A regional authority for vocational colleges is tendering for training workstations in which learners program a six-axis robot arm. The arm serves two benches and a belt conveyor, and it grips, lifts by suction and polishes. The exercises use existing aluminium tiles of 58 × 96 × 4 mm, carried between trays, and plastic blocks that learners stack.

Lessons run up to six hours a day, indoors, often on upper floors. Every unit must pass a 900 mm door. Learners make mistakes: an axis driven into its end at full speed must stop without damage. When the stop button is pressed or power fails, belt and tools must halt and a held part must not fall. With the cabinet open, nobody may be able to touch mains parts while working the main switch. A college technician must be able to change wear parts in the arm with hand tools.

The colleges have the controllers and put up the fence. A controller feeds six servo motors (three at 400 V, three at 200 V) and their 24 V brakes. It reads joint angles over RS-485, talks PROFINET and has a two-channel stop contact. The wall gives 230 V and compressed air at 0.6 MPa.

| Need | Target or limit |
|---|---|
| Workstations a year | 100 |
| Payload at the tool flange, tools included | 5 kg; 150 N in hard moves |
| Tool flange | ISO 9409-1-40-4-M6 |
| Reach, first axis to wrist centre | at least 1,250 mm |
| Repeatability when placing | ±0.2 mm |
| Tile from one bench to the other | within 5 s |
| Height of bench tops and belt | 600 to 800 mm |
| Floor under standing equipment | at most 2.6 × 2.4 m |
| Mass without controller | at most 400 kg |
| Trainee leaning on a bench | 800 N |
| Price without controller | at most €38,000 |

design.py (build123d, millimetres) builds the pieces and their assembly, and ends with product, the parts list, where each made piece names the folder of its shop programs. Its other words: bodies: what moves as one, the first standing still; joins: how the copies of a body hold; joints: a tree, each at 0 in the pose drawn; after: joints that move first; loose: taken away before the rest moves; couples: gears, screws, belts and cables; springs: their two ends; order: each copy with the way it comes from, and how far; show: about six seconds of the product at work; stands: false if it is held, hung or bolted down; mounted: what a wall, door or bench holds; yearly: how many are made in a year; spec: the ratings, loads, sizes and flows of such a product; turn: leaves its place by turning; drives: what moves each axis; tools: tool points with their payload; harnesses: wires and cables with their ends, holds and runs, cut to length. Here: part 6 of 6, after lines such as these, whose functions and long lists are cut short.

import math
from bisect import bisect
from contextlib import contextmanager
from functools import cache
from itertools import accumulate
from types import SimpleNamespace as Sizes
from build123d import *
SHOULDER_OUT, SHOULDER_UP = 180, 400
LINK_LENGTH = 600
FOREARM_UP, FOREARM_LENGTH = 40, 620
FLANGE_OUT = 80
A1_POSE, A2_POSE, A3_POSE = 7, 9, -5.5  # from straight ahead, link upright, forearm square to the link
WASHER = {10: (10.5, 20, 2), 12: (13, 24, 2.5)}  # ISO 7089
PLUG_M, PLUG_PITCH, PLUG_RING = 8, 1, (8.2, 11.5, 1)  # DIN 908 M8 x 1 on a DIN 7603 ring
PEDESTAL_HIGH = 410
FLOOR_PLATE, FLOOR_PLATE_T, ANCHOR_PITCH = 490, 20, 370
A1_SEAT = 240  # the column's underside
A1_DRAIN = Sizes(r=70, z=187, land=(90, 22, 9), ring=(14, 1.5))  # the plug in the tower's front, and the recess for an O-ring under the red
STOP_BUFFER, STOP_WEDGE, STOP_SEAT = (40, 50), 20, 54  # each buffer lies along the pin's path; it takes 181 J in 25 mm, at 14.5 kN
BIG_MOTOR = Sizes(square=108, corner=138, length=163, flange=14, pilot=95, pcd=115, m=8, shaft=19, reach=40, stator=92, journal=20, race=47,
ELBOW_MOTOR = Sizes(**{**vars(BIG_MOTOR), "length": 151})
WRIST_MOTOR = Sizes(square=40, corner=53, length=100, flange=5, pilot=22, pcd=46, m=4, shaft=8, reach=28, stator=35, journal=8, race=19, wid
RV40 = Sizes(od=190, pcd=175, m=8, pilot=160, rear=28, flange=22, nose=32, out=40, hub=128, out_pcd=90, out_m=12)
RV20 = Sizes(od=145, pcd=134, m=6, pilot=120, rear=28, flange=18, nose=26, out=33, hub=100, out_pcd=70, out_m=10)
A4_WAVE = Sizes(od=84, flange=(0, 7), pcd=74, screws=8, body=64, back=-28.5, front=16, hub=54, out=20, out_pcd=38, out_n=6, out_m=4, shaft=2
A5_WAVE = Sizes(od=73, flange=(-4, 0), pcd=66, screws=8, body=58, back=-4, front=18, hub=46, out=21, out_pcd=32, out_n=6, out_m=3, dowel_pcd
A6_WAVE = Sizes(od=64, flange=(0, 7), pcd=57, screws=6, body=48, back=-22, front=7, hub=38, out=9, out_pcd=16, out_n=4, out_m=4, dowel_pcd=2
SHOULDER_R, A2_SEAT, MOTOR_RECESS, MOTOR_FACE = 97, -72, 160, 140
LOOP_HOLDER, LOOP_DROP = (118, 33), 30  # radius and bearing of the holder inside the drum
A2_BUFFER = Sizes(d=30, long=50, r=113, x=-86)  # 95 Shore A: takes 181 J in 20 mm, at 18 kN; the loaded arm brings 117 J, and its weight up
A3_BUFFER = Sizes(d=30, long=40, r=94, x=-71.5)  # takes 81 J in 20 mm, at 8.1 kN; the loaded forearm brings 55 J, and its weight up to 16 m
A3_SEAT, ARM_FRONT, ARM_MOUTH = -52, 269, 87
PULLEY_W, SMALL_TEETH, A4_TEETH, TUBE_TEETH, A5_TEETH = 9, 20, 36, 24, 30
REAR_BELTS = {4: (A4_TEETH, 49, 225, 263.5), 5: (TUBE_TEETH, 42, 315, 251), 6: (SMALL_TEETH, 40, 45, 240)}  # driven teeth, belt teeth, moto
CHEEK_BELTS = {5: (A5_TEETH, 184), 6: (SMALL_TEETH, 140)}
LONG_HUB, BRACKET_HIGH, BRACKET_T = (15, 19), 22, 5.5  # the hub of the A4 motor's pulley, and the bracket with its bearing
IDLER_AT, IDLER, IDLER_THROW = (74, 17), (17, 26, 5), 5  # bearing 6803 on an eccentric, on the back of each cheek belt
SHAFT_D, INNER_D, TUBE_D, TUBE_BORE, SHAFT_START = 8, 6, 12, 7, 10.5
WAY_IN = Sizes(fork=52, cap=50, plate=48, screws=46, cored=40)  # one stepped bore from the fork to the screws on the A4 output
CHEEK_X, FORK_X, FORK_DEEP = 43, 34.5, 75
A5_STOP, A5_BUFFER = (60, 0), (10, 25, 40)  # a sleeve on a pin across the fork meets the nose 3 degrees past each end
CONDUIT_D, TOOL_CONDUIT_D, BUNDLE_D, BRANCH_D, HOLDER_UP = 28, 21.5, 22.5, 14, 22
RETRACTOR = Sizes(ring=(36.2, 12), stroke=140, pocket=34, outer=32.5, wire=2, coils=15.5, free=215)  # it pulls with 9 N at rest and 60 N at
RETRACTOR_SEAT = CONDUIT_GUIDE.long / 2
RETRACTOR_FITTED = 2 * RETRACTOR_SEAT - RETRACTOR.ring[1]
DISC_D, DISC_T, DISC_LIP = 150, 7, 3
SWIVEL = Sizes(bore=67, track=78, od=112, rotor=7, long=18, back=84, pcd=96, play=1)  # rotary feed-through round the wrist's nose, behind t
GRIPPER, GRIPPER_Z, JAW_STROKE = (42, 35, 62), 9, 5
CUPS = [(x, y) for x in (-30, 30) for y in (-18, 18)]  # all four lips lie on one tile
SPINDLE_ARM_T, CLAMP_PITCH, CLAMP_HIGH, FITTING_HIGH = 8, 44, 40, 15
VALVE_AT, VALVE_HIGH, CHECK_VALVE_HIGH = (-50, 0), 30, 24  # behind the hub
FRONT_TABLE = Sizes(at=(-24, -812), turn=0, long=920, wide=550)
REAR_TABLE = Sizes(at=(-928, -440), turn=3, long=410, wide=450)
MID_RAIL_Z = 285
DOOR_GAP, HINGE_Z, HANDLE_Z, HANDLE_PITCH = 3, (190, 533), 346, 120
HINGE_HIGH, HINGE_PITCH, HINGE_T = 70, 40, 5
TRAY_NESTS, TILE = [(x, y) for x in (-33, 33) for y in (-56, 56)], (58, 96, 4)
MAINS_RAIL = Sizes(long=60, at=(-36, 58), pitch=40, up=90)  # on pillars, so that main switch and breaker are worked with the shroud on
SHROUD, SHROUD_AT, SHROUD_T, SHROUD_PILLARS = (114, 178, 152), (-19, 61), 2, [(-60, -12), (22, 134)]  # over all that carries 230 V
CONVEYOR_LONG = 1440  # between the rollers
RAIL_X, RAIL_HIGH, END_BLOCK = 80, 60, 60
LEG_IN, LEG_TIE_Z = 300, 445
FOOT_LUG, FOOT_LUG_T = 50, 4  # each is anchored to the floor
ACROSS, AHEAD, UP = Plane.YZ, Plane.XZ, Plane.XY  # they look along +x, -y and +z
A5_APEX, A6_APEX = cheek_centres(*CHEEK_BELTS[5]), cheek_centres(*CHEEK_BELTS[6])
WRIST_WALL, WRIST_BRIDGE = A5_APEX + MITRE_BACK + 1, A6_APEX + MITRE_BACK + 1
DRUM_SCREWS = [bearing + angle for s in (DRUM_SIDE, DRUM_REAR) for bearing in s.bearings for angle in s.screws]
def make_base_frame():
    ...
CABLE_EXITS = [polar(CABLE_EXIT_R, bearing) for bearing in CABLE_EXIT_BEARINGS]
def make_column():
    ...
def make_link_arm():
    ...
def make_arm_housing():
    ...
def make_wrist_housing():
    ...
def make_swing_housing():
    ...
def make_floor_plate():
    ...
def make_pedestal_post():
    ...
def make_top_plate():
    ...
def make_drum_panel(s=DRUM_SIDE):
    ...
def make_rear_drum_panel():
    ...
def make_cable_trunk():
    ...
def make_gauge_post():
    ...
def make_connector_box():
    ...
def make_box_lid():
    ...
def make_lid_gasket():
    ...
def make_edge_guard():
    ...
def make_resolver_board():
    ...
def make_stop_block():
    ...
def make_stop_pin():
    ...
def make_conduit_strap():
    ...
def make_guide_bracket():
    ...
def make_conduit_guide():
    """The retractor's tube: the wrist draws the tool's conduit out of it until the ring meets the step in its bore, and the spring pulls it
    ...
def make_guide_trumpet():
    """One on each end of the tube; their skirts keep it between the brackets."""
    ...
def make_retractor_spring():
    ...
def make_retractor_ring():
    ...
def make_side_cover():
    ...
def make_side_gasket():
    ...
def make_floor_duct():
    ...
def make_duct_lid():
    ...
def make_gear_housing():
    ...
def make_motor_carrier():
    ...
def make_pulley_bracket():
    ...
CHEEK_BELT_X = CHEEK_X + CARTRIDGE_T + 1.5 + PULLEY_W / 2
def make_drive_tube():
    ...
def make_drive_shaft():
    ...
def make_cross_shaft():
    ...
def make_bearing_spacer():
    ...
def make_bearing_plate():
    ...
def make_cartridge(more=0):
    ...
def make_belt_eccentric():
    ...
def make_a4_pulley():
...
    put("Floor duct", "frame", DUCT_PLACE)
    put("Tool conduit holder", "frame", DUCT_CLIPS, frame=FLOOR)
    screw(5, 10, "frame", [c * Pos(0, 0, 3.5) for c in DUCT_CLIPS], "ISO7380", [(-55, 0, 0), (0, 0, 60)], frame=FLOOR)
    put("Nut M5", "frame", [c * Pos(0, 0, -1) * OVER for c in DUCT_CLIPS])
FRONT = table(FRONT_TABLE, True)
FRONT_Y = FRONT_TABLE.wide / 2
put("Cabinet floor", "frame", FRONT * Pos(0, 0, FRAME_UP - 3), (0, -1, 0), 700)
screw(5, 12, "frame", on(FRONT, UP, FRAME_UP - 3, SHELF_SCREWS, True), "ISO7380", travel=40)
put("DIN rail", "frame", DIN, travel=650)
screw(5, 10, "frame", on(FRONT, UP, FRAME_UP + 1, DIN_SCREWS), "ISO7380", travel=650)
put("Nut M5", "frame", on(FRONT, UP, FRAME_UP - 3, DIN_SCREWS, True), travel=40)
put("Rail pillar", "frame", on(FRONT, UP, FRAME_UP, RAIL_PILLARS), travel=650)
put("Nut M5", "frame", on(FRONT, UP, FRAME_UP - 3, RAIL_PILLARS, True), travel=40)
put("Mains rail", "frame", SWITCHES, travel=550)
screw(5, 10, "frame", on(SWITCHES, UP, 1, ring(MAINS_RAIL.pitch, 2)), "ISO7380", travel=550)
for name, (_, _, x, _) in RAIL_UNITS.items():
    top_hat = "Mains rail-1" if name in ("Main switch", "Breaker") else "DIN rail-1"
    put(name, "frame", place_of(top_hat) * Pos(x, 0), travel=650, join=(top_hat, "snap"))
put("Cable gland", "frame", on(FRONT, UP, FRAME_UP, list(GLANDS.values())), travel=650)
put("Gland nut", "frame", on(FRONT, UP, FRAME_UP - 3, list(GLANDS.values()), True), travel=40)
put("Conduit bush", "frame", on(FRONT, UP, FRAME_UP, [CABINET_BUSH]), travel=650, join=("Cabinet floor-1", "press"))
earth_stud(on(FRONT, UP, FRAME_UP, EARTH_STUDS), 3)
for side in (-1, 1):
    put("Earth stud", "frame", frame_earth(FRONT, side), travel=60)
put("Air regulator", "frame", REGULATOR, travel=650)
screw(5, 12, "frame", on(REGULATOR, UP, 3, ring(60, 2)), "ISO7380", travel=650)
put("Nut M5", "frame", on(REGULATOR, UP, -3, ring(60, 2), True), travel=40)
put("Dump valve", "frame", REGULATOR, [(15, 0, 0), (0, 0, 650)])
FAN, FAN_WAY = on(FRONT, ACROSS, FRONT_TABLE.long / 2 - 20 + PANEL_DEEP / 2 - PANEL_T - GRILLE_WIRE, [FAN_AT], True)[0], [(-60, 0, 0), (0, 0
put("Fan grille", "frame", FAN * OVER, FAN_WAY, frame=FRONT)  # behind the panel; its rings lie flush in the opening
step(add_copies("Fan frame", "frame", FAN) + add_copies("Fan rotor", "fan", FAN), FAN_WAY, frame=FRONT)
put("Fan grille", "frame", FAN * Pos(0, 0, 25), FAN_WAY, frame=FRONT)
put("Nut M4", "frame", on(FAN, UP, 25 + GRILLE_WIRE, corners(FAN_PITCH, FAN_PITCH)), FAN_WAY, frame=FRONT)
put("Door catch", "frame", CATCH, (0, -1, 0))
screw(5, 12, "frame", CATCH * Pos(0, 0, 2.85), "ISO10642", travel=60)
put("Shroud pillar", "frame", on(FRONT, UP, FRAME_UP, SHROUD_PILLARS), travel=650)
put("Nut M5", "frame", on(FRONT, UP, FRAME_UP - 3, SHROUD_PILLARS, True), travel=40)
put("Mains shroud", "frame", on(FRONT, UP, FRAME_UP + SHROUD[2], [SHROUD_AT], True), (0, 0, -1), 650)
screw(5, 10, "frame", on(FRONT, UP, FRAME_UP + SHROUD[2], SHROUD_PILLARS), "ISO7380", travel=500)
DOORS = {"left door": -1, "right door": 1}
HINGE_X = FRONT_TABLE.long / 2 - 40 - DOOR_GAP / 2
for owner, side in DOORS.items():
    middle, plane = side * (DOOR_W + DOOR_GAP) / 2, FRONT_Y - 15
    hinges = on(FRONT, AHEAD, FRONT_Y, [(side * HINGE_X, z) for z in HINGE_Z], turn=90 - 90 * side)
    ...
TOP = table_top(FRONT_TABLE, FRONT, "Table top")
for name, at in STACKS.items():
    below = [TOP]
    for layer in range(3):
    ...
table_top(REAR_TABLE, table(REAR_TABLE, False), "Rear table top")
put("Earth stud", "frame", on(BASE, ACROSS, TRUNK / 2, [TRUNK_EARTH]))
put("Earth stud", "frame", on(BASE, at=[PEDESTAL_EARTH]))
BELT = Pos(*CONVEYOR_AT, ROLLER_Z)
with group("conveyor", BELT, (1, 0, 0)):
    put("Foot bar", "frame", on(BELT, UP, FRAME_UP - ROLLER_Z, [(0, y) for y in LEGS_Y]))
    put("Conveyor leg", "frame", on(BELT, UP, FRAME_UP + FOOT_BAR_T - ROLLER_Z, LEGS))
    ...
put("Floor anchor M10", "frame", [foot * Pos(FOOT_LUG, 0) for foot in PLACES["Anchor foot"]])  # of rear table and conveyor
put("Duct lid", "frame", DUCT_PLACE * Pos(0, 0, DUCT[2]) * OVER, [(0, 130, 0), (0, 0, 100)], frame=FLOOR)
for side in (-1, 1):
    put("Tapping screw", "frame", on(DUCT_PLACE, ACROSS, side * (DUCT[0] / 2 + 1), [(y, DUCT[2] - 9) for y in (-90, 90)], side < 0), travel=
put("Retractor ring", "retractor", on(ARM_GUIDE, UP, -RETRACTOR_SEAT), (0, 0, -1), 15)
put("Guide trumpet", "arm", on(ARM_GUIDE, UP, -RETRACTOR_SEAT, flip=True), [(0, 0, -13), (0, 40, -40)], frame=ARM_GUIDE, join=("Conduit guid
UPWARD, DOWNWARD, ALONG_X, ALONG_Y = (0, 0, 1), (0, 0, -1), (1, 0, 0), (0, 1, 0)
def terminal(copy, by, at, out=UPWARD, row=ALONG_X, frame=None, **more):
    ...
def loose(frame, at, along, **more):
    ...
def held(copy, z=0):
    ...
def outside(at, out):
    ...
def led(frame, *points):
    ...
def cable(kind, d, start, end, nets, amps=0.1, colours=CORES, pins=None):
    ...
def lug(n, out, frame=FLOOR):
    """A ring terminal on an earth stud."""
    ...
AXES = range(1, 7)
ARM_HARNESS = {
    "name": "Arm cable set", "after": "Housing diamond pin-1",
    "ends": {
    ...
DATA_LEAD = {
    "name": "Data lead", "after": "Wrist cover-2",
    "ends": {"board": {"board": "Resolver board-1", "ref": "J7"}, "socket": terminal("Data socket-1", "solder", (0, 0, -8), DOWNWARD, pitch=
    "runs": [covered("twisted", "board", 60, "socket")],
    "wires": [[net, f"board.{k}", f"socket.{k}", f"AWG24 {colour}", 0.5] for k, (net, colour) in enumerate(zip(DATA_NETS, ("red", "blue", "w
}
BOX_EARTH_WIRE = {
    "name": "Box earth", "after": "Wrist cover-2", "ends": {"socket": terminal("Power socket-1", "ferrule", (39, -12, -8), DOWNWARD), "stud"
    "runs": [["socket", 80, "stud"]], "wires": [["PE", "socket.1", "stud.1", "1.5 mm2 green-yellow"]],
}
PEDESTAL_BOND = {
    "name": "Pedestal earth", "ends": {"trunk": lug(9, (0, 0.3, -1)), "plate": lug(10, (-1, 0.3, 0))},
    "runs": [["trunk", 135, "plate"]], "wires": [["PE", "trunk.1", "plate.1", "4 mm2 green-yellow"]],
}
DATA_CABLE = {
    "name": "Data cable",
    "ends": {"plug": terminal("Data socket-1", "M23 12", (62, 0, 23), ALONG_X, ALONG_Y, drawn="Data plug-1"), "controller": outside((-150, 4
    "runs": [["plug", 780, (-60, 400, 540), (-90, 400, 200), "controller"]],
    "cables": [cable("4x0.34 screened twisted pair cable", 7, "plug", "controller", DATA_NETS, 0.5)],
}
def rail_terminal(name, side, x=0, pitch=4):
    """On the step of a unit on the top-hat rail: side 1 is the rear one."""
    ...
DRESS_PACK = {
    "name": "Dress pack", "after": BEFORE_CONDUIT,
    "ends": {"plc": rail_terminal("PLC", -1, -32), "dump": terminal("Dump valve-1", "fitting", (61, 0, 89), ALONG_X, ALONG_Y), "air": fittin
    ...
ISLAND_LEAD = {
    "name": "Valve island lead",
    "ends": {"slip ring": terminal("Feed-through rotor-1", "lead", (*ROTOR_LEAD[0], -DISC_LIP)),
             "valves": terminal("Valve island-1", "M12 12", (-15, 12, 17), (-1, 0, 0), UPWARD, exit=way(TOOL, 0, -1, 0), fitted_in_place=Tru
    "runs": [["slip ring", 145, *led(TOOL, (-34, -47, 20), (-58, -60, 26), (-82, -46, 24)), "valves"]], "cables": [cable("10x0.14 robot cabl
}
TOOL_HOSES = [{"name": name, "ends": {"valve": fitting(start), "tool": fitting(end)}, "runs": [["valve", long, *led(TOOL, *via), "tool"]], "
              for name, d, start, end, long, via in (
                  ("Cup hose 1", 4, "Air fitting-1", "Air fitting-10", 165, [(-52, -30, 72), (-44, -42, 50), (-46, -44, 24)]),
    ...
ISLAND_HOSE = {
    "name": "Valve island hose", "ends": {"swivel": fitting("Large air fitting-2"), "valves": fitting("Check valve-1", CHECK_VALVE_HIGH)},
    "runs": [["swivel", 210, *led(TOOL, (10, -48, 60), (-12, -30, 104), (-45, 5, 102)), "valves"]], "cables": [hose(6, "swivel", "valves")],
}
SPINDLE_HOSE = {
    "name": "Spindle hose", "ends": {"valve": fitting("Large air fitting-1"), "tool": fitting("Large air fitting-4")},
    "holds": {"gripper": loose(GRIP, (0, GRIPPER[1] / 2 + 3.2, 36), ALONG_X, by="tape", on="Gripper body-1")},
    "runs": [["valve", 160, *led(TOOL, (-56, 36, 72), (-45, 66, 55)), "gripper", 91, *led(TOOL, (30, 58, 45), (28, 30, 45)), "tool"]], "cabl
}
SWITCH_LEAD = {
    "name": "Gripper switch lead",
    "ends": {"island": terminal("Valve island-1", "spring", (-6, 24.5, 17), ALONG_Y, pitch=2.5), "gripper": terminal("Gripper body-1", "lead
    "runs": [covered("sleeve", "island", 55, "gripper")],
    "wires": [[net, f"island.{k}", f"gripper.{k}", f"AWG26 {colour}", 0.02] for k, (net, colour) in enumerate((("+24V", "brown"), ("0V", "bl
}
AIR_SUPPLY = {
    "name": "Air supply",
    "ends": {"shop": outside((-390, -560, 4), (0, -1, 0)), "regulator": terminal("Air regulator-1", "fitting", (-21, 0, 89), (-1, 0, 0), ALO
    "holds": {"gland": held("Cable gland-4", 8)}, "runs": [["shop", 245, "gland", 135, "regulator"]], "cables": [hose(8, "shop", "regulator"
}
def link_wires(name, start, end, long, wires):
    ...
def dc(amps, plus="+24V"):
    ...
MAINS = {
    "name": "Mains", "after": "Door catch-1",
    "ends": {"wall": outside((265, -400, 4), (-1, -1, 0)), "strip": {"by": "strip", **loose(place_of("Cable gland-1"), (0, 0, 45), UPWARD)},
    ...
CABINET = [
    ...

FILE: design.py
    link_wires("Dump valve feed", rail_terminal("Stop relay", -1, -13), terminal("Dump valve-1", "ferrule", (41, -15, 125), (0, -1, 0), pitch=4), 350, dc(0.1, "+24V_SAFE")),
    link_wires("Step lines", rail_terminal("PLC", -1, 35), rail_terminal("Stepper driver", -1, -8), 125, [("STEP", "0.5 mm2 white", 0.02), ("DIR", "0.5 mm2 grey", 0.02)]),
    link_wires("Stop signal", rail_terminal("Stop relay", 1, 17), rail_terminal("PLC", 1, -24), 75, [("STOPPED", "0.5 mm2 orange", 0.02)]),
    *[{"name": f"Earth bond, {door}", "after": f"Hinge door leaf-{2 * k + 2}",
       "ends": {"floor": lug(3 + k, ALONG_Y), "frame": lug(5 + k, (0, -1, 0)), "door": lug(7 + k, DOWNWARD)},
       "runs": [["floor", 90, "frame"], ["frame", 290, *led(FRONT, (side * 370, -180, 130), (side * 385, -215, 135)), "door"]],
       "wires": [["PE", "floor.1", "frame.1", "1.5 mm2 green-yellow"], ["PE", "frame.1", "door.1", "1.5 mm2 flex green-yellow"]]} for k, (door, side) in enumerate(DOORS.items())],
    {"name": "Fan lead", "after": "Door catch-1", "ends": {"rail": rail_terminal("Terminal strip", -1, 18), "fan": terminal("Fan frame-1", "lead", (40, 60, 20), ALONG_Y)},
     "holds": {"rail tape": loose(FRONT, (FRONT_TABLE.long / 2 - 42, -100, MID_RAIL_Z + 12), UPWARD, by="tape", on="Side rail-5")},
     "runs": [["rail", 320, "rail tape", 115, "fan"]], "wires": [["+24V", "rail.1", "fan.1", "AWG22 red", 0.13], ["0V", "rail.2", "fan.2", "AWG22 black", 0.13]]},
    {"name": "Controller cable", "after": "Door catch-1", "ends": {"controller": outside((280, -430, 4), (-1, -1, 0)), "relay": rail_terminal("Stop relay", 1, -11, 3.5)},
     "holds": {"gland": held("Cable gland-2", 8)}, "runs": [["controller", 335, "gland", 235, "relay"]],
     "cables": [cable("4x1 cable", 8, "controller", "relay", ("STOP_A1", "STOP_A2", "STOP_B1", "STOP_B2"))]},
    {"name": "Fieldbus cable", "after": "Door catch-1", "ends": {"controller": outside((295, -460, 4), (-1, -1, 0)), "plc": terminal("PLC-1", "RJ45", (4, 15, 80), fitted_in_place=True)},
     "holds": {"gland": held("Cable gland-5", 8)}, "runs": [["controller", 270, "gland", 270, "plc"]],
     "cables": [{"kind": "4x0.34 screened twisted pair PROFINET cable", "d": 7, "from": "controller", "to": "plc",
                 "cores": [[net, pin, pin, colour, 0.02] for net, pin, colour in (("TD+", "1", "yellow"), ("TD-", "2", "orange"), ("RD+", "3", "white"), ("RD-", "6", "blue"))]}]},
]
CONVEYOR_CABLES = {
    "name": "Conveyor cables",
    "ends": {"driver": rail_terminal("Stepper driver", 1), "input": rail_terminal("PLC", 1, 40), "rail": rail_terminal("Terminal strip", 1, 14),
             "motor": terminal("Motor end cap-1", "lead", (0, -28.5, 126), (0, -1, 0)),
             "sender": terminal("Light sensor-1", "lead", (0, 0, 28)), "receiver": terminal("Light sensor-2", "lead", (0, 0, 28))},
    "holds": {"gland": held("Cable gland-3", 8), **{name: loose(BELT, (-RAIL_X, 20.5 - LEG_IN, z), UPWARD, tie="Conveyor leg-1") for name, z in (("leg low", -540), ("leg high", -290))}},
    "runs": [["driver", 220, "gland"], ["input", 240, "gland"], ["rail", 215, "gland"],
             {"via": ["gland", 740, (276, -622, 5), (370, -500, 5), (740, -500, 5), (818, -525, 45), "leg low"], "dressed": True}, ["leg low", 251, "leg high"],
             ["leg high", 560, *led(BELT, (-20, -235, -160), (120, -110, -105), (235, -20, -70)), "motor"],
             ["leg high", 395, *led(BELT, (-135, -205, -120), (-158, -155, -5)), "sender"],
             ["leg high", 520, *led(BELT, (0, -250, -175), (130, -205, -100), (175, -155, -5)), "receiver"]],
    "cables": [cable("4x0.5 screened cable", 5.5, "driver", "motor", ("A+", "A-", "B+", "B-"), 2.8),
               cable("3x0.14 cable", 3, "input", "receiver", ("+24V", "0V", "PART"), 0.02, ("brown", "blue", "black")),
               cable("2x0.14 cable", 3, "rail", "sender", ("+24V", "0V"), 0.02, ("brown", "blue"))],
}
HARNESSES = [ARM_HARNESS, DATA_LEAD, BOX_EARTH_WIRE, PEDESTAL_BOND, DATA_CABLE, DRESS_PACK, ISLAND_LEAD, ISLAND_HOSE, *TOOL_HOSES, SPINDLE_HOSE, SWITCH_LEAD, AIR_SUPPLY, MAINS, *CABINET, CONVEYOR_CABLES]


# ================================================================ assembly
def copies(name, piece):
    return [place * piece for place in PLACES[name]]


if __name__ == "__main__":
    assembly = Compound(children=[
        *copies("Floor plate", make_floor_plate()),  # Floor plate
        *copies("Pedestal post", make_pedestal_post()),  # Pedestal post
        *copies("Top plate", make_top_plate()),  # Top plate
        *copies("Floor anchor M16", make_anchor(16, FLOOR_PLATE_T)),  # Floor anchor M16
        *copies("Base dowel", make_locating_pin()),  # Base dowel
        *copies("Diamond dowel", make_locating_pin(True)),  # Diamond dowel
        *copies("Column", make_column()),  # Column
        *copies("Stop pin", make_stop_pin()),  # Stop pin
        *copies("Set screw M8x20", make_screw("ISO4026", 8, 20)),  # Set screw M8x20
        *copies("Main reducer case", make_reducer_case(RV40)),  # Main reducer case
        *copies("Main reducer seal", make_reducer_seal(RV40)),  # Main reducer seal
        *copies("Main reducer bearing", make_reducer_bearing(RV40)),  # Main reducer bearing
        *copies("Main reducer carrier", make_reducer_carrier(RV40)),  # Main reducer carrier
        *copies("Main reducer disc", make_cycloid_disc(RV40)),  # Main reducer disc
        *copies("Main reducer crank", make_reducer_crank(RV40)),  # Main reducer crank
        *copies("Main O-ring", make_o_ring(RV40.pilot)),  # Main O-ring
        *copies("Cap screw M8x35", make_screw("ISO4762", 8, 35)),  # Cap screw M8x35
        *copies("Loop pillar", make_pillar(5, 10, LOOP_DROP)),  # Loop pillar
        *copies("Bundle holder", make_holder(BUNDLE_D)),  # Bundle holder
        *copies("Button screw M5x10", make_screw("ISO7380", 5, 10)),  # Button screw M5x10
        *copies("Base frame", make_base_frame()),  # Base frame
        *copies("Drain O-ring", make_face_o_ring(*A1_DRAIN.ring)),  # Drain O-ring
        *copies("Cap screw M12x40", make_screw("ISO4762", 12, 40)),  # Cap screw M12x40
        *copies("Rear drum panel", make_rear_drum_panel()),  # Rear drum panel
        *copies("Button screw M4x10", make_screw("ISO7380", 4, 10)),  # Button screw M4x10
        *copies("Cap screw M16x40", make_screw("ISO4762", 16, 40)),  # Cap screw M16x40
        *copies("Cable trunk", make_cable_trunk()),  # Cable trunk
        *copies("Connector box", make_connector_box()),  # Connector box
        *copies("Gauge post", make_gauge_post()),  # Gauge post
        *copies("Edge guard", make_edge_guard()),  # Edge guard
        *copies("Earth stud", make_earth_stud()),  # Earth stud
        *copies("Nut M5", make_nut(5, 8, 4.7)),  # Nut M5
        *copies("Board standoff", make_standoff()),  # Board standoff
        *copies("Resolver board", make_resolver_board()),  # Resolver board
        *copies("Cap screw M3x6", make_screw("ISO4762", 3, 6)),  # Cap screw M3x6
        *copies("Power socket", make_power_socket()),  # Power socket
        *copies("Cap screw M4x10", make_screw("ISO4762", 4, 10)),  # Cap screw M4x10
        *copies("Nut M4", make_nut(4, 7, 3.2)),  # Nut M4
        *copies("Service socket", make_panel_socket(12, 18, 22)),  # Service socket
        *copies("Service socket nut", make_nut(12, 15, 3)),  # Service socket nut
        *copies("Data socket", make_panel_socket(20, 24, 20)),  # Data socket
        *copies("Data socket nut", make_nut(20, 24, 3)),  # Data socket nut
        *copies("Stop block", make_stop_block()),  # Stop block
        *copies("Cap screw M12x60", make_screw("ISO4762", 12, 60)),  # Cap screw M12x60
        *copies("Stop buffer", make_stud_part(8, 10, *STOP_BUFFER)),  # Stop buffer
        *copies("Zeroing gauge", make_zeroing_gauge()),  # Zeroing gauge
        *copies("Plug ring", make_washer(*PLUG_RING)),  # Plug ring
        *copies("Oil plug", make_stud_part(PLUG_M, 8, 12, 3, 4)),  # Oil plug
        *copies("Eye bolt", make_eye_bolt()),  # Eye bolt
        *copies("Shoulder buffer", make_stud_part(8, 10, A2_BUFFER.d, A2_BUFFER.long)),  # Shoulder buffer
        *copies("Conduit bush", make_conduit_bush()),  # Conduit bush
        *copies("Cable bush", make_conduit_bush(BRANCH_D)),  # Cable bush
        *copies("Conduit holder", make_holder(CONDUIT_D)),  # Conduit holder
        *copies("Tool conduit holder", make_holder(TOOL_CONDUIT_D)),  # Tool conduit holder
        *copies("Link arm", make_link_arm()),  # Link arm
        *copies("Washer M12", make_washer(*WASHER[12])),  # Washer M12
        *copies("Conduit strap", make_conduit_strap()),  # Conduit strap
        *copies("Cap screw M5x16", make_screw("ISO4762", 5, 16)),  # Cap screw M5x16
        *copies("Arm housing", make_arm_housing()),  # Arm housing
        *copies("Elbow buffer", make_stud_part(8, 10, A3_BUFFER.d, A3_BUFFER.long)),  # Elbow buffer
        *copies("Elbow reducer case", make_reducer_case(RV20)),  # Elbow reducer case
        *copies("Elbow reducer seal", make_reducer_seal(RV20)),  # Elbow reducer seal
        *copies("Elbow reducer bearing", make_reducer_bearing(RV20)),  # Elbow reducer bearing
        *copies("Elbow reducer carrier", make_reducer_carrier(RV20)),  # Elbow reducer carrier
        *copies("Elbow reducer disc", make_cycloid_disc(RV20)),  # Elbow reducer disc
        *copies("Elbow reducer crank", make_reducer_crank(RV20)),  # Elbow reducer crank
        *copies("Elbow O-ring", make_o_ring(RV20.pilot)),  # Elbow O-ring
        *copies("Cap screw M6x30", make_screw("ISO4762", 6, 30)),  # Cap screw M6x30
        *copies("Washer M10", make_washer(*WASHER[10])),  # Washer M10
        *copies("Cap screw M10x35", make_screw("ISO4762", 10, 35)),  # Cap screw M10x35
        *copies("Main motor case", make_motor_case(BIG_MOTOR)),  # Main motor case
        *copies("Main motor stator", make_motor_stator(BIG_MOTOR)),  # Main motor stator
        *copies("Main motor brake", make_motor_brake(BIG_MOTOR)),  # Main motor brake
        *copies("Main motor resolver", make_motor_resolver(BIG_MOTOR)),  # Main motor resolver
        *copies("Main motor bearing", make_motor_bearing(BIG_MOTOR)),  # Main motor bearing
        *copies("Main motor seal", make_motor_seal(BIG_MOTOR)),  # Main motor seal
        *copies("Main motor rotor", make_motor_rotor(BIG_MOTOR)),  # Main motor rotor
        *copies("Motor O-ring", make_o_ring(BIG_MOTOR.pilot)),  # Motor O-ring
        *copies("Main reducer input gear", make_input_gear()),  # Main reducer input gear
        *copies("Cap screw M6x16", make_screw("ISO4762", 6, 16)),  # Cap screw M6x16
        *copies("Angled socket", make_angled_socket()),  # Angled socket
        *copies("Cap screw M8x25", make_screw("ISO4762", 8, 25)),  # Cap screw M8x25
        *copies("Motor plug", make_round_plug()),  # Motor plug
        *copies("Elbow motor case", make_motor_case(ELBOW_MOTOR)),  # Elbow motor case
        *copies("Elbow motor stator", make_motor_stator(ELBOW_MOTOR)),  # Elbow motor stator
        *copies("Elbow motor brake", make_motor_brake(ELBOW_MOTOR)),  # Elbow motor brake
        *copies("Elbow motor resolver", make_motor_resolver(ELBOW_MOTOR)),  # Elbow motor resolver
        *copies("Elbow motor bearing", make_motor_bearing(ELBOW_MOTOR)),  # Elbow motor bearing
        *copies("Elbow motor seal", make_motor_seal(ELBOW_MOTOR)),  # Elbow motor seal
        *copies("Elbow motor rotor", make_motor_rotor(ELBOW_MOTOR)),  # Elbow motor rotor
        *copies("Elbow reducer input gear", make_input_gear()),  # Elbow reducer input gear
        *copies("Cable sleeve", make_cable_sleeve()),  # Cable sleeve
        *copies("Guide bracket", make_guide_bracket()),  # Guide bracket
        *copies("Conduit guide", make_conduit_guide()),  # Conduit guide
        *copies("Guide trumpet", make_guide_trumpet()),  # Guide trumpet
        *copies("Retractor spring", make_retractor_spring()),  # Retractor spring
        *copies("Retractor ring", make_retractor_ring()),  # Retractor ring
        *copies("Housing dowel", make_dowel(5, 12)),  # Housing dowel
        *copies("Housing diamond pin", make_diamond_pin(5, 6, 12)),  # Housing diamond pin
        *copies("Motor carrier", make_motor_carrier()),  # Motor carrier
        *copies("Bearing F696 outer ring", make_outer_ring(*BEARINGS["F696"])),  # Bearing F696 outer ring
        *copies("Bearing F696 inner ring", make_inner_ring(*BEARINGS["F696"])),  # Bearing F696 inner ring
        *copies("Drive shaft", make_drive_shaft()),  # Drive shaft
        *copies("Key", make_key()),  # Key
        *copies("Shaft pulley", make_pulley(SMALL_TEETH, INNER_D, 0.5)),  # Shaft pulley
        *copies("Set screw M3x3", make_screw("ISO4026", 3, 3)),  # Set screw M3x3
        *copies("Wrist motor case", make_motor_case(WRIST_MOTOR)),  # Wrist motor case
        *copies("Wrist motor stator", make_motor_stator(WRIST_MOTOR)),  # Wrist motor stator
        *copies("Wrist motor brake", make_motor_brake(WRIST_MOTOR)),  # Wrist motor brake
        *copies("Wrist motor resolver", make_motor_resolver(WRIST_MOTOR)),  # Wrist motor resolver
        *copies("Wrist motor bearing", make_motor_bearing(WRIST_MOTOR)),  # Wrist motor bearing
        *copies("Wrist motor rotor", make_motor_rotor(WRIST_MOTOR)),  # Wrist motor rotor
        *copies("Small pulley", make_pulley(SMALL_TEETH, SHAFT_D, 0.5)),  # Small pulley
        *copies("Motor pulley", make_pulley(SMALL_TEETH, SHAFT_D, 0.5, flanges=[-1])),  # Motor pulley

        *copies("A6 motor belt", make_toothed_belt(*REAR_BELTS[6][:2])),  # A6 motor belt
        *copies("Cap screw M4x16", make_screw("ISO4762", 4, 16)),  # Cap screw M4x16
        *copies("Drive tube", make_drive_tube()),  # Drive tube
        *copies("Tube seal", make_tube_seal()),  # Tube seal
        *copies("Tube pulley", make_pulley(TUBE_TEETH, TUBE_D, 4)),  # Tube pulley
        *copies("A5 motor belt", make_toothed_belt(*REAR_BELTS[5][:2])),  # A5 motor belt
        *copies("Pulley bracket", make_pulley_bracket()),  # Pulley bracket
        *copies("Bearing 6702 outer ring", make_outer_ring(*BEARINGS["6702"])),  # Bearing 6702 outer ring
        *copies("Bearing 6702 inner ring", make_inner_ring(*BEARINGS["6702"])),  # Bearing 6702 inner ring
        *copies("Long pulley", make_pulley(SMALL_TEETH, SHAFT_D, LONG_HUB[1], LONG_HUB[0], [-1])),  # Long pulley
        *copies("A4 motor belt", make_toothed_belt(*REAR_BELTS[4][:2])),  # A4 motor belt
        *copies("Gear housing", make_gear_housing()),  # Gear housing
        *copies("A4 reducer housing", make_wave_housing(A4_WAVE)),  # A4 reducer housing
        *copies("A4 reducer rollers", make_wave_rollers(A4_WAVE)),  # A4 reducer rollers
        *copies("A4 reducer output", make_wave_output(A4_WAVE)),  # A4 reducer output
        *copies("A4 reducer wave generator", make_wave_generator(A4_WAVE)),  # A4 reducer wave generator
        *copies("Cap screw M3x14", make_screw("ISO4762", 3, 14)),  # Cap screw M3x14
        *copies("A4 pulley", make_a4_pulley()),  # A4 pulley
        *copies("Cap screw M3x12", make_screw("ISO4762", 3, 12)),  # Cap screw M3x12
        *copies("Bearing 6701 outer ring", make_outer_ring(*BEARINGS["6701"])),  # Bearing 6701 outer ring
        *copies("Bearing 6701 inner ring", make_inner_ring(*BEARINGS["6701"])),  # Bearing 6701 inner ring
        *copies("Cap screw M4x35", make_screw("ISO4762", 4, 35)),  # Cap screw M4x35
        *copies("Bearing spacer", make_bearing_spacer()),  # Bearing spacer
        *copies("Bearing 6801 outer ring", make_outer_ring(*BEARINGS["6801"])),  # Bearing 6801 outer ring
        *copies("Bearing 6801 inner ring", make_inner_ring(*BEARINGS["6801"])),  # Bearing 6801 inner ring
        *copies("Cap screw M4x45", make_screw("ISO4762", 4, 45)),  # Cap screw M4x45
        *copies("Bearing 6001 outer ring", make_outer_ring(*BEARINGS["6001"])),  # Bearing 6001 outer ring
        *copies("Bearing 6001 inner ring", make_inner_ring(*BEARINGS["6001"])),  # Bearing 6001 inner ring
        *copies("Tube mitre gear", make_mitre_gear(TUBE_D)),  # Tube mitre gear
        *copies("Wrist housing", make_wrist_housing()),  # Wrist housing
        *copies("Cap screw M4x40", make_screw("ISO4762", 4, 40)),  # Cap screw M4x40
        *copies("Bearing plate", make_bearing_plate()),  # Bearing plate
        *copies("Set screw M5x16", make_screw("ISO4026", 5, 16)),  # Set screw M5x16
        *copies("Shaft mitre gear", make_mitre_gear(INNER_D)),  # Shaft mitre gear
        *copies("Gear room cap", make_end_cap(WAY_IN.cap)),  # Gear room cap
        *copies("Fork cap", make_end_cap(WAY_IN.fork)),  # Fork cap
        *copies("Wrist buffer", make_washer(*A5_BUFFER)),  # Wrist buffer
        *copies("Buffer dowel", make_dowel(10, 80)),  # Buffer dowel
        *copies("Swing housing", make_swing_housing()),  # Swing housing
        *copies("Output dowel", make_dowel(4, 10)),  # Output dowel
        *copies("A5 reducer housing", make_wave_housing(A5_WAVE)),  # A5 reducer housing
        *copies("A5 reducer rollers", make_wave_rollers(A5_WAVE)),  # A5 reducer rollers
        *copies("A5 reducer output", make_wave_output(A5_WAVE)),  # A5 reducer output
        *copies("A5 reducer wave generator", make_wave_generator(A5_WAVE)),  # A5 reducer wave generator
        *copies("Cap screw M3x10", make_screw("ISO4762", 3, 10)),  # Cap screw M3x10
        *copies("Cartridge", make_cartridge()),  # Cartridge
        *copies("Bearing F688 outer ring", make_outer_ring(*BEARINGS["F688"])),  # Bearing F688 outer ring
        *copies("Bearing F688 inner ring", make_inner_ring(*BEARINGS["F688"])),  # Bearing F688 inner ring
        *copies("Cross shaft", make_cross_shaft()),  # Cross shaft
        *copies("Mitre gear", make_mitre_gear(SHAFT_D)),  # Mitre gear
        *copies("Pivot cartridge", make_pivot_cartridge()),  # Pivot cartridge
        *copies("Bearing 6806 outer ring", make_outer_ring(*BEARINGS["6806"])),  # Bearing 6806 outer ring
        *copies("Bearing 6806 inner ring", make_inner_ring(*BEARINGS["6806"])),  # Bearing 6806 inner ring
        *copies("A6 reducer housing", make_wave_housing(A6_WAVE)),  # A6 reducer housing
        *copies("A6 reducer rollers", make_wave_rollers(A6_WAVE)),  # A6 reducer rollers
        *copies("A6 reducer output", make_wave_output(A6_WAVE)),  # A6 reducer output
        *copies("A6 reducer wave generator", make_wave_generator(A6_WAVE)),  # A6 reducer wave generator
        *copies("Nose ring", make_nose_ring()),  # Nose ring
        *copies("Cap screw M3x20", make_screw("ISO4762", 3, 20)),  # Cap screw M3x20
        *copies("Tool flange", make_tool_flange()),  # Tool flange
        *copies("A5 pulley", make_a5_pulley()),  # A5 pulley
        *copies("A5 wrist belt", make_cheek_belt(*CHEEK_BELTS[5])),  # A5 wrist belt
        *copies("Belt eccentric", make_belt_eccentric()),  # Belt eccentric
        *copies("Bearing 6803 outer ring", make_outer_ring(*BEARINGS["6803"])),  # Bearing 6803 outer ring
        *copies("Bearing 6803 inner ring", make_inner_ring(*BEARINGS["6803"])),  # Bearing 6803 inner ring
        *copies("Button screw M4x20", make_screw("ISO7380", 4, 20)),  # Button screw M4x20
        *copies("Wrist gasket", make_wrist_gasket()),  # Wrist gasket
        *copies("Wrist cover", make_wrist_cover()),  # Wrist cover
        *copies("Cap screw M3x16", make_screw("ISO4762", 3, 16)),  # Cap screw M3x16
        *copies("Cover plug", make_cover_plug()),  # Cover plug
        *copies("A6 wrist belt", make_cheek_belt(*CHEEK_BELTS[6])),  # A6 wrist belt
        *copies("Side gasket", make_side_gasket()),  # Side gasket
        *copies("Side cover", make_side_cover()),  # Side cover
        *copies("Drum panel", make_drum_panel()),  # Drum panel
        *copies("Box lid", make_box_lid()),  # Box lid
        *copies("Lid gasket", make_lid_gasket()),  # Lid gasket
        *copies("Tapping screw", make_tapping_screw()),  # Tapping screw
        *copies("Data plug", make_data_plug()),  # Data plug
        *copies("Tool disc", make_tool_disc()),  # Tool disc
        *copies("Valve island", make_valve_island()),  # Valve island
        *copies("Cap screw M4x12", make_screw("ISO4762", 4, 12)),  # Cap screw M4x12
        *copies("Air fitting", make_air_fitting(4)),  # Air fitting
        *copies("Large air fitting", make_air_fitting(6)),  # Large air fitting
        *copies("Check valve", make_air_fitting(6, CHECK_VALVE_HIGH)),  # Check valve
        *copies("Tool hub", make_tool_hub()),  # Tool hub
        *copies("Button screw M4x12", make_screw("ISO7380", 4, 12)),  # Button screw M4x12
        *copies("Tool diamond pin", make_diamond_pin(6, 8, 20)),  # Tool diamond pin
        *copies("Spindle arm", make_spindle_arm()),  # Spindle arm
        *copies("Feed-through stator", make_swivel_stator()),  # Feed-through stator
        *copies("Feed-through rotor", make_swivel_rotor()),  # Feed-through rotor
        *copies("Holder arm", make_holder_arm()),  # Holder arm
        *copies("Gripper body", make_gripper_body()),  # Gripper body
        *copies("Gripper jaw", make_gripper_jaw()),  # Gripper jaw
        *copies("Finger", make_finger()),  # Finger
        *copies("Suction bracket", make_suction_bracket()),  # Suction bracket
        *copies("Suction plate", make_suction_plate()),  # Suction plate
        *copies("Suction cup", make_suction_cup()),  # Suction cup
        *copies("Air spindle", make_air_spindle()),  # Air spindle
        *copies("Spindle arbor", make_spindle_arbor()),  # Spindle arbor
        *copies("Spindle clamp", make_spindle_clamp()),  # Spindle clamp
        *copies("Backing pad", make_backing_pad()),  # Backing pad
        *copies("Polishing disc", make_polishing_disc()),  # Polishing disc
        *copies("Cap screw M6x40", make_screw("ISO4762", 6, 40)),  # Cap screw M6x40
        *copies("Cap screw M6x80", make_screw("ISO4762", 6, 80)),  # Cap screw M6x80
        *copies("Floor duct", make_floor_duct()),  # Floor duct
        *copies("Side rail", make_side_rail()),  # Side rail
        *copies("Slot nut", make_slot_nut(5)),  # Slot nut
        *copies("Castor nut", make_slot_nut(8)),  # Castor nut
        *copies("Button screw M8x20", make_screw("ISO7380", 8, 20)),  # Button screw M8x20
        *copies("Low panel", make_low_panel()),  # Low panel
        *copies("Side panel", make_side_panel()),  # Side panel
        *copies("Table post", make_table_post()),  # Table post
        *copies("Levelling foot", make_levelling_foot()),  # Levelling foot
        *copies("Castor", make_castor()),  # Castor
        *copies("Castor wheel", make_castor_wheel()),  # Castor wheel
        *copies("Fan panel", make_fan_panel()),  # Fan panel
        *copies("Long rail", make_long_rail()),  # Long rail
        *copies("Back panel", make_back_panel()),  # Back panel
        *copies("Cabinet floor", make_cabinet_floor()),  # Cabinet floor
        *copies("Button screw M5x12", make_screw("ISO7380", 5, 12)),  # Button screw M5x12
        *copies("DIN rail", make_din_rail()),  # DIN rail
        *copies("Rail pillar", make_pillar(5, 10, MAINS_RAIL.up)),  # Rail pillar
        *copies("Mains rail", make_din_rail(MAINS_RAIL.long, MAINS_RAIL.pitch)),  # Mains rail
        *copies("Main switch", make_rail_switch(*RAIL_UNITS["Main switch"][1])),  # Main switch
        *copies("Output fuse", make_rail_unit(*RAIL_UNITS["Output fuse"][1])),  # Output fuse
        *copies("Power supply", make_rail_unit(*RAIL_UNITS["Power supply"][1])),  # Power supply
        *copies("Breaker", make_rail_switch(*RAIL_UNITS["Breaker"][1], True)),  # Breaker
        *copies("Stop relay", make_rail_unit(*RAIL_UNITS["Stop relay"][1])),  # Stop relay
        *copies("PLC", make_rail_unit(*RAIL_UNITS["PLC"][1])),  # PLC
        *copies("Terminal strip", make_rail_unit(*RAIL_UNITS["Terminal strip"][1])),  # Terminal strip
        *copies("Stepper driver", make_rail_unit(*RAIL_UNITS["Stepper driver"][1])),  # Stepper driver
        *copies("Cable gland", make_cable_gland()),  # Cable gland
        *copies("Gland nut", make_nut(16, 20, 3)),  # Gland nut
        *copies("Air regulator", make_air_regulator()),  # Air regulator
        *copies("Dump valve", make_dump_valve()),  # Dump valve
        *copies("Fan frame", make_fan_frame()),  # Fan frame
        *copies("Fan rotor", make_fan_rotor()),  # Fan rotor
        *copies("Fan grille", make_fan_grille()),  # Fan grille
        *copies("Fan stud", make_fan_stud()),  # Fan stud
        *copies("Door catch", make_door_catch()),  # Door catch
        *copies("Countersunk screw M5x12", make_screw("ISO10642", 5, 12)),  # Countersunk screw M5x12
        *copies("Shroud pillar", make_pillar(5, 8, SHROUD[2] - SHROUD_T)),  # Shroud pillar
        *copies("Mains shroud", make_mains_shroud()),  # Mains shroud
        *copies("Twin slot nut", make_slot_nut(5, (-HINGE_PITCH / 2, HINGE_PITCH / 2))),  # Twin slot nut
        *copies("Door rail", make_door_rail()),  # Door rail
        *copies("Door panel", make_door_panel()),  # Door panel
        *copies("Door stile", make_door_stile()),  # Door stile
        *copies("Door strike", make_door_strike()),  # Door strike
        *copies("Handle", make_handle()),  # Handle
        *copies("Cap screw M5x12", make_screw("ISO4762", 5, 12)),  # Cap screw M5x12
        *copies("Hinge post leaf", make_hinge_leaf(20 + DOOR_GAP / 2, True)),  # Hinge post leaf
        *copies("Hinge door leaf", make_hinge_leaf(-15 - DOOR_GAP / 2, False)),  # Hinge door leaf
        *copies("Countersunk screw M5x16", make_screw("ISO10642", 5, 16)),  # Countersunk screw M5x16
        *copies("Table top", make_table_top()),  # Table top
        *copies("Countersunk screw M8x25", make_screw("ISO10642", 8, 25)),  # Countersunk screw M8x25
        *copies("Countersunk screw M5x20", make_screw("ISO10642", 5, 20)),  # Countersunk screw M5x20
        *copies("Tray base", make_tray_base()),  # Tray base
        *copies("Tray post", make_tray_post()),  # Tray post
        *copies("Tray top", make_tray_top()),  # Tray top
        *copies("Red brick", make_brick()),  # Red brick
        *copies("Yellow brick", make_brick()),  # Yellow brick
        *copies("Rear side rail", make_rear_side_rail()),  # Rear side rail
        *copies("Rear low panel", make_rear_low_panel()),  # Rear low panel
        *copies("Rear side panel", make_rear_side_panel()),  # Rear side panel
        *copies("Rear long rail", make_rear_long_rail()),  # Rear long rail
        *copies("Rear wide panel", make_rear_wide_panel()),  # Rear wide panel
        *copies("Rear table top", make_rear_table_top()),  # Rear table top
        *copies("Tile", make_tile()),  # Tile
        *copies("Foot bar", make_foot_bar()),  # Foot bar
        *copies("Conveyor leg", make_conveyor_leg()),  # Conveyor leg
        *copies("Cap screw M8x30", make_screw("ISO4762", 8, 30)),  # Cap screw M8x30
        *copies("Anchor foot", make_anchor_foot()),  # Anchor foot
        *copies("Conveyor tie", make_conveyor_tie()),  # Conveyor tie
        *copies("Conveyor brace", make_conveyor_brace()),  # Conveyor brace
        *copies("Conveyor rail", make_conveyor_rail()),  # Conveyor rail
        *copies("Button screw M8x50", make_screw("ISO7380", 8, 50)),  # Button screw M8x50
        *copies("Slider bed", make_slider_bed()),  # Slider bed
        *copies("Drive roller", make_drive_roller()),  # Drive roller
        *copies("End block", make_end_block()),  # End block
        *copies("Cap screw M6x70", make_screw("ISO4762", 6, 70)),  # Cap screw M6x70
        *copies("Idler roller", make_idler_roller()),  # Idler roller
        *copies("Nut M6", make_nut(6, 10, 5.2)),  # Nut M6
        *copies("Cap screw M6x90", make_screw("ISO4762", 6, 90)),  # Cap screw M6x90
        *copies("Nip guard", make_nip_guard()),  # Nip guard
        *copies("Conveyor belt", make_conveyor_belt()),  # Conveyor belt
        *copies("Coupling", make_coupling()),  # Coupling
        *copies("Coupling housing", make_coupling_housing()),  # Coupling housing
        *copies("Gear head", make_gear_head()),  # Gear head
        *copies("Conveyor motor", make_conveyor_motor()),  # Conveyor motor
        *copies("Motor end cap", make_motor_end_cap()),  # Motor end cap
        *copies("Gear shaft", make_gear_shaft()),  # Gear shaft
        *copies("Set screw M5x8", make_screw("ISO4026", 5, 8)),  # Set screw M5x8
        *copies("Cap screw M4x50", make_screw("ISO4762", 4, 50)),  # Cap screw M4x50
        *copies("Stop bar", make_stop_bar()),  # Stop bar
        *copies("Short guide", make_short_guide()),  # Short guide
        *copies("Long guide", make_long_guide()),  # Long guide
        *copies("Sensor block", make_sensor_block()),  # Sensor block
        *copies("Cap screw M5x25", make_screw("ISO4762", 5, 25)),  # Cap screw M5x25
        *copies("Light sensor", make_light_sensor()),  # Light sensor
        *copies("Floor anchor M10", make_anchor(10, FOOT_LUG_T)),  # Floor anchor M10
        *copies("Duct lid", make_duct_lid()),  # Duct lid
    ])


# ================================================================ joints and drives
def hinge(name, on_body, moves, place, axis=(0, 0, 1), **more):
    return {"name": name, "type": "hinge", "on": on_body, "moves": moves, "at": point(place, 0, 0, 0), "axis": way(place, *axis), **more}


def follows(name, drive, between, **how):
    return {"follows": name, "drive": drive, "between": between, **how}


def drive(joint, motor, n, rated, peak, speed, **more):
    return {"joint": joint, "by": [f"{motor} stator-{n}", f"{motor} rotor-{n}"], "rated": rated, "peak": peak, "speed": speed, "brake": True, **more}


def axes_for(tool):
    """The six angles, from the pose as drawn, that bring the flange to a place; elbow up, wrist bent upward."""
    x, y, z = point(tool, 0, 0, -FLANGE_OUT)
    out, up, forearm = math.hypot(x, y) - SHOULDER_OUT, z - PEDESTAL_HIGH - SHOULDER_UP, math.hypot(FOREARM_LENGTH, FOREARM_UP)
    span = math.hypot(out, up)
    corner = lambda a, b, facing: math.acos((a * a + b * b - facing * facing) / (2 * a * b))
    a1, a2, a3 = map(math.degrees, (math.atan2(x, -y), math.atan2(out, up) - corner(LINK_LENGTH, span, forearm),
                                    math.pi / 2 + math.atan2(FOREARM_UP, FOREARM_LENGTH) - corner(LINK_LENGTH, forearm, span)))
    hand = (Rot(0, 0, a1) * Rot(a2 + a3, 0, 0) * AHEAD.location).inverse() * tool
    nose = way(hand, 0, 0, 1)
    a4, a5 = math.degrees(math.atan2(-nose[0], nose[1])), -math.degrees(math.acos(nose[2]))
    side = way((Rot(0, 0, a4) * Rot(a5, 0, 0)).inverse() * hand, 1, 0, 0)
    angles = a1 - A1_POSE, a2 - A2_POSE, a3 - A3_POSE, a4, a5, math.degrees(math.atan2(side[1], side[0]))
    return {f"A{n}": round(angle, 3) for n, angle in zip(AXES, angles)}


TILE_FROM, TILE_TO = PLACES["Tile"][0], FRONT * tray_places(FRONT_TABLE)[1] * Pos(*TRAY_NESTS[0])
TILE_TURN, TILE_LIFT, CUP_LIPS = 90 - REAR_TABLE.turn, 40, 32.3
TILE_WAY = TILE_TO.position - TILE_FROM.position
TILE_POLE = Pos(TILE_FROM.position + Vector(TILE_WAY.X, TILE_WAY.Y) / 2 + Vector(-TILE_WAY.Y, TILE_WAY.X) / (2 * math.tan(math.radians(TILE_TURN / 2))))
BODIES["frame"].remove("Tile-1")
BODIES["tile"] = ["Tile-1"]
JOINS = [join for join in JOINS if join[0] != "Tile-1"]

def over_tile(turn, lift, seconds, carrying=True):
    tile = TILE_POLE * Rot(0, 0, turn) * TILE_POLE.inverse() * TILE_FROM * Pos(0, 0, TILE[2] + lift)
    flange = tile * Rot(0, 0, 90) * OVER * (CUP_PLATE * Pos(0, 0, CUP_LIPS)).inverse() * TOOL
    return {"move": {**axes_for(flange), **({"tile.turn": turn, "tile.slide": lift} if carrying else {})}, "seconds": seconds, "steady": carrying}


X_AXIS, FORWARD = (1, 0, 0), (0, -1, 0)
product = {
    "name": "Six-axis arm training workstation",
    "yearly": 100,
    "pieces": PIECES,
    "bodies": BODIES,
    "joins": JOINS,
    "joints": [
        # The controller ends each range, and A1, A2, A3 and A5 have buffers just behind that
        # The conduit follows the wrist's full ranges; the three-tool head itself meets the wrist housing a little past 100 degrees of A5, and the controller keeps it short of that
        hinge("A1", "frame", "column", COLUMN * Pos(0, 0, A1_SEAT), range=[-155 - A1_POSE, 155 - A1_POSE]),
        hinge("A2", "column", "link", LINK * Pos(A2_SEAT, 0), X_AXIS, range=[-90 - A2_POSE, 155 - A2_POSE]),
        hinge("A3", "link", "arm", ARM * Pos(A3_SEAT, 0), X_AXIS, range=[-105 - A3_POSE, 68 - A3_POSE]),
        hinge("A4", "arm", "wrist", A4_AT, range=[-350, 350]),
        hinge("A5", "wrist", "swing", WRIST, X_AXIS, range=[-130, 130]),
        hinge("A6", "swing", "flange", A6_AT, range=[-350, 350]),
        hinge("A1 rotor", "column", "A1 rotor", PLACES["Main motor rotor"][0]),
        hinge("A2 rotor", "column", "A2 rotor", PLACES["Main motor rotor"][1]),
        hinge("A3 rotor", "arm", "A3 rotor", PLACES["Elbow motor rotor"][0]),
        *[hinge(f"A{n} rotor", "arm", f"A{n} rotor", place) for n, place in zip(REAR_BELTS, PLACES["Wrist motor rotor"])],
        hinge("A4 input", "arm", "A4 input", A4_AT),
        hinge("A5 input", "wrist", "A5 input", WRIST * Pos(CHEEK_X, 0), X_AXIS),
        hinge("A5 cross shaft", "wrist", "A5 cross shaft", WRIST * Pos(CHEEK_X, A5_APEX), X_AXIS),
        hinge("A5 tube", "wrist", "A5 tube", WRIST * Pos(0, WRIST_WALL), FORWARD),
        hinge("A6 input", "swing", "A6 input", A6_AT),
        hinge("A6 pivot shaft", "swing", "A6 pivot shaft", WRIST * Pos(-CHEEK_X, 0), X_AXIS),  # its bearings are in the wrist; its angle is counted from the swing
        hinge("A6 cross shaft", "wrist", "A6 cross shaft", WRIST * Pos(-CHEEK_X, A6_APEX), X_AXIS),
        hinge("A6 shaft", "wrist", "A6 shaft", WRIST * Pos(0, WRIST_BRIDGE), FORWARD),
        *[hinge(f"A{n} idler", "wrist", f"A{n} idler", WRIST * Pos(side * CHEEK_BELT_X, *IDLER_AT), X_AXIS) for n, side in ((5, 1), (6, -1))],
        *[{"name": body, "type": "slide", "on": "flange", "moves": body, "at": point(place, 13, 0, -5), "axis": way(place, -1, 0, 0), "range": [0, JAW_STROKE]} for body, place in JAWS.items()],
        {"name": "retractor", "type": "slide", "on": "arm", "moves": "retractor", "at": point(ARM_GUIDE, 0, 0, -RETRACTOR_SEAT), "axis": way(ARM_GUIDE, *UPWARD), "range": [0, RETRACTOR.stroke]},
        # The feed-through's stator comes off with the tool head and floats on its rotor; its angle is the play of its fork on the nose ring's lug
        hinge("feed-through", "swing", "feed-through", TOOL * Pos(0, 0, -DISC_LIP - SWIVEL.rotor / 2), range=[-2, 0]),
        hinge("spindle", "flange", "spindle", SPINDLE_PLACE * Pos(0, 0, 60)),
        hinge("conveyor", "frame", "drive roller", BELT, (-1, 0, 0)),
        hinge("idler", "frame", "idler roller", BELT * Pos(0, -CONVEYOR_LONG), (-1, 0, 0)),
        {"name": "tile", "type": "turn-slide", "on": "frame", "moves": "tile", "at": point(TILE_POLE, 0, 0, 0), "axis": UPWARD, "range": {"slide": [0, TILE_LIFT], "turn": [0, TILE_TURN]},
         "after": {"tile.slide": TILE_LIFT}, "loose": True},
        hinge("fan", "frame", "fan", FAN),
        *[hinge(body, "frame", body, FRONT * Pos(side * HINGE_X, -FRONT_Y - HINGE_T - 1, HINGE_Z[0]), (0, 0, side), range=[0, 170 if side > 0 else 180],  # the right one meets the conveyor
                holds_by=["Door catch-1", f"Door strike-{n}"]) for n, (body, side) in enumerate(DOORS.items(), 1)],
    ],
    "couples": [
        # A turn of A4 also turns the motors of A5 and A6, and a turn of A5 that of A6; the controller adds these shares
        follows("A1 rotor", "A1", ["Main reducer input gear-1", "Main reducer carrier-1"], ratio=120, unit=True),
        follows("A2 rotor", "A2", ["Main reducer input gear-2", "Main reducer carrier-2"], ratio=-120, unit=True),
        follows("A3 rotor", "A3", ["Elbow reducer input gear-1", "Elbow reducer carrier-1"], ratio=80, unit=True),
        *[follows(f"A{n} input", f"A{n}", [f"A{n} reducer wave generator-1", f"A{n} reducer output-1"], ratio=-50, unit=True) for n in REAR_BELTS],
        follows("A4 rotor", "A4 input", [MOTOR_PULLEYS[4], "A4 pulley-1"], belt="A4 motor belt-1"),
        follows("A5 cross shaft", "A5 input", [CROSS["A5 cross shaft"][1], "A5 pulley-1"], belt="A5 wrist belt-1"),
        follows("A5 tube", "A5 cross shaft", ["Tube mitre gear-1", CROSS["A5 cross shaft"][0]], ratio=1),
        follows("A5 rotor", "A5 tube", [MOTOR_PULLEYS[5], "Tube pulley-1"], belt="A5 motor belt-1"),
        follows("A6 pivot shaft", "A6 input", [CROSS["A6 pivot shaft"][0], A6_MITRE], ratio=1),
        follows("A6 cross shaft", "A6 pivot shaft", [CROSS["A6 cross shaft"][1], CROSS["A6 pivot shaft"][1]], belt="A6 wrist belt-1"),
        follows("A6 shaft", "A6 cross shaft", ["Shaft mitre gear-1", CROSS["A6 cross shaft"][0]], ratio=-1),
        follows("A6 rotor", "A6 shaft", [MOTOR_PULLEYS[6], "Shaft pulley-1"], belt="A6 motor belt-1"),
        follows("A5 idler", "A5 cross shaft", ["Bearing 6803 outer ring-1", CROSS["A5 cross shaft"][1]], belt="A5 wrist belt-1", crossed=True),
        follows("A6 idler", "A6 cross shaft", ["Bearing 6803 outer ring-2", CROSS["A6 cross shaft"][1]], belt="A6 wrist belt-1", crossed=True),
        follows("idler", "conveyor", ["Idler roller-1", "Drive roller-1"], belt="Conveyor belt-1"),
    ],
    "springs": [{"copy": "Retractor spring-1", "from": ["arm", point(ARM_GUIDE, 0, 0, RETRACTOR_SEAT)], "to": ["retractor", point(ARM_GUIDE, 0, 0, RETRACTOR_SEAT - RETRACTOR_FITTED)]}],
    "drives": [
        drive("A1", "Main motor", 1, 412, 1029, 154),
        drive("A2", "Main motor", 2, 412, 1029, 154),
        drive("A3", "Elbow motor", 1, 167, 412, 228),
        drive("A4", "Wrist motor", 1, 16, 34, 343),
        drive("A5", "Wrist motor", 2, 16, 34, 384, **{"with": "A4"}),
        drive("A6", "Wrist motor", 3, 7, 23, 720, **{"with": "A5"}),  # and with A4
        # One piston moves both jaws, in step
        *[{"joint": body, "by": ["Gripper body-1", f"Gripper jaw-{n}"], "rated": 42, "peak": 50, "speed": 60} for n, body in enumerate(JAWS, 1)],
        {"joint": "spindle", "by": ["Air spindle-1", "Spindle arbor-1"], "rated": 0.16, "peak": 0.3, "speed": 18000},
        {"joint": "conveyor", "by": ["Gear head-1", "Gear shaft-1"], "rated": 6, "peak": 8, "speed": 540},
        {"joint": "fan", "by": ["Fan frame-1", "Fan rotor-1"], "rated": 0.006, "peak": 0.01, "speed": 12000},
    ],
    "tools": [{"on": "Tool flange-1", "at": point(TOOL, 0, 0, 0), "payload_kg": 5}],
    "harnesses": HARNESSES,
    "order": STEPS[0],
    "stands": False,
    # Anchors hold the floor plate, the rear table and the conveyor, and the site's screws the duct; the front table only stands on its feet
    "mounted": [f"{name}-{n + 1}" for name in ("Floor plate", "Floor duct", "Levelling foot", "Anchor foot", "Floor anchor M16", "Floor anchor M10") for n in range(len(PLACES[name]))],
    "show": [
        over_tile(0, TILE_LIFT, 1.3, False),
        over_tile(0, 0, 0.3, False),
        over_tile(0, TILE_LIFT, 0.3),
        *[over_tile(TILE_TURN * k / 8, TILE_LIFT, 0.18) for k in range(1, 9)],
        over_tile(TILE_TURN, 0, 0.3),
        over_tile(TILE_TURN, 0, 0.2),  # the blow-off breaks the vacuum
        over_tile(TILE_TURN, TILE_LIFT, 0.3, False),
        {"move": {"A1": 45, "A2": 14, "A3": 22, "A4": 30, "A5": 50, "A6": 90, "conveyor": 540, "spindle": 1440}, "seconds": 1.2},
        {"move": {"left jaw": JAW_STROKE, "right jaw": JAW_STROKE}, "seconds": 0.3},
        {"move": {**{f"A{n}": 0 for n in AXES}, "left jaw": 0, "right jaw": 0, "conveyor": 1080}, "seconds": 1.1},
    ],
    "spec": {
        "grams": 328000,
        "mates": [["Tool flange-1", "PCD 40"]],
        "loads": [{"on": "Tool flange-1", "newtons": 150}, {"on": "Table top-1", "newtons": 800}],  # 5 kg at 3 g; a trainee who leans on the table
        "flows": [{"of": "air", "bar": 0.6, "in": point(CUP_PLATE, *cup, CUP_LIPS - 8), "out": point(CUP_PLATE, *cup, 2 - FITTING_HIGH), "bore": 1.5} for cup in CUPS],  # 0.6 bar of vacuum
    },
}
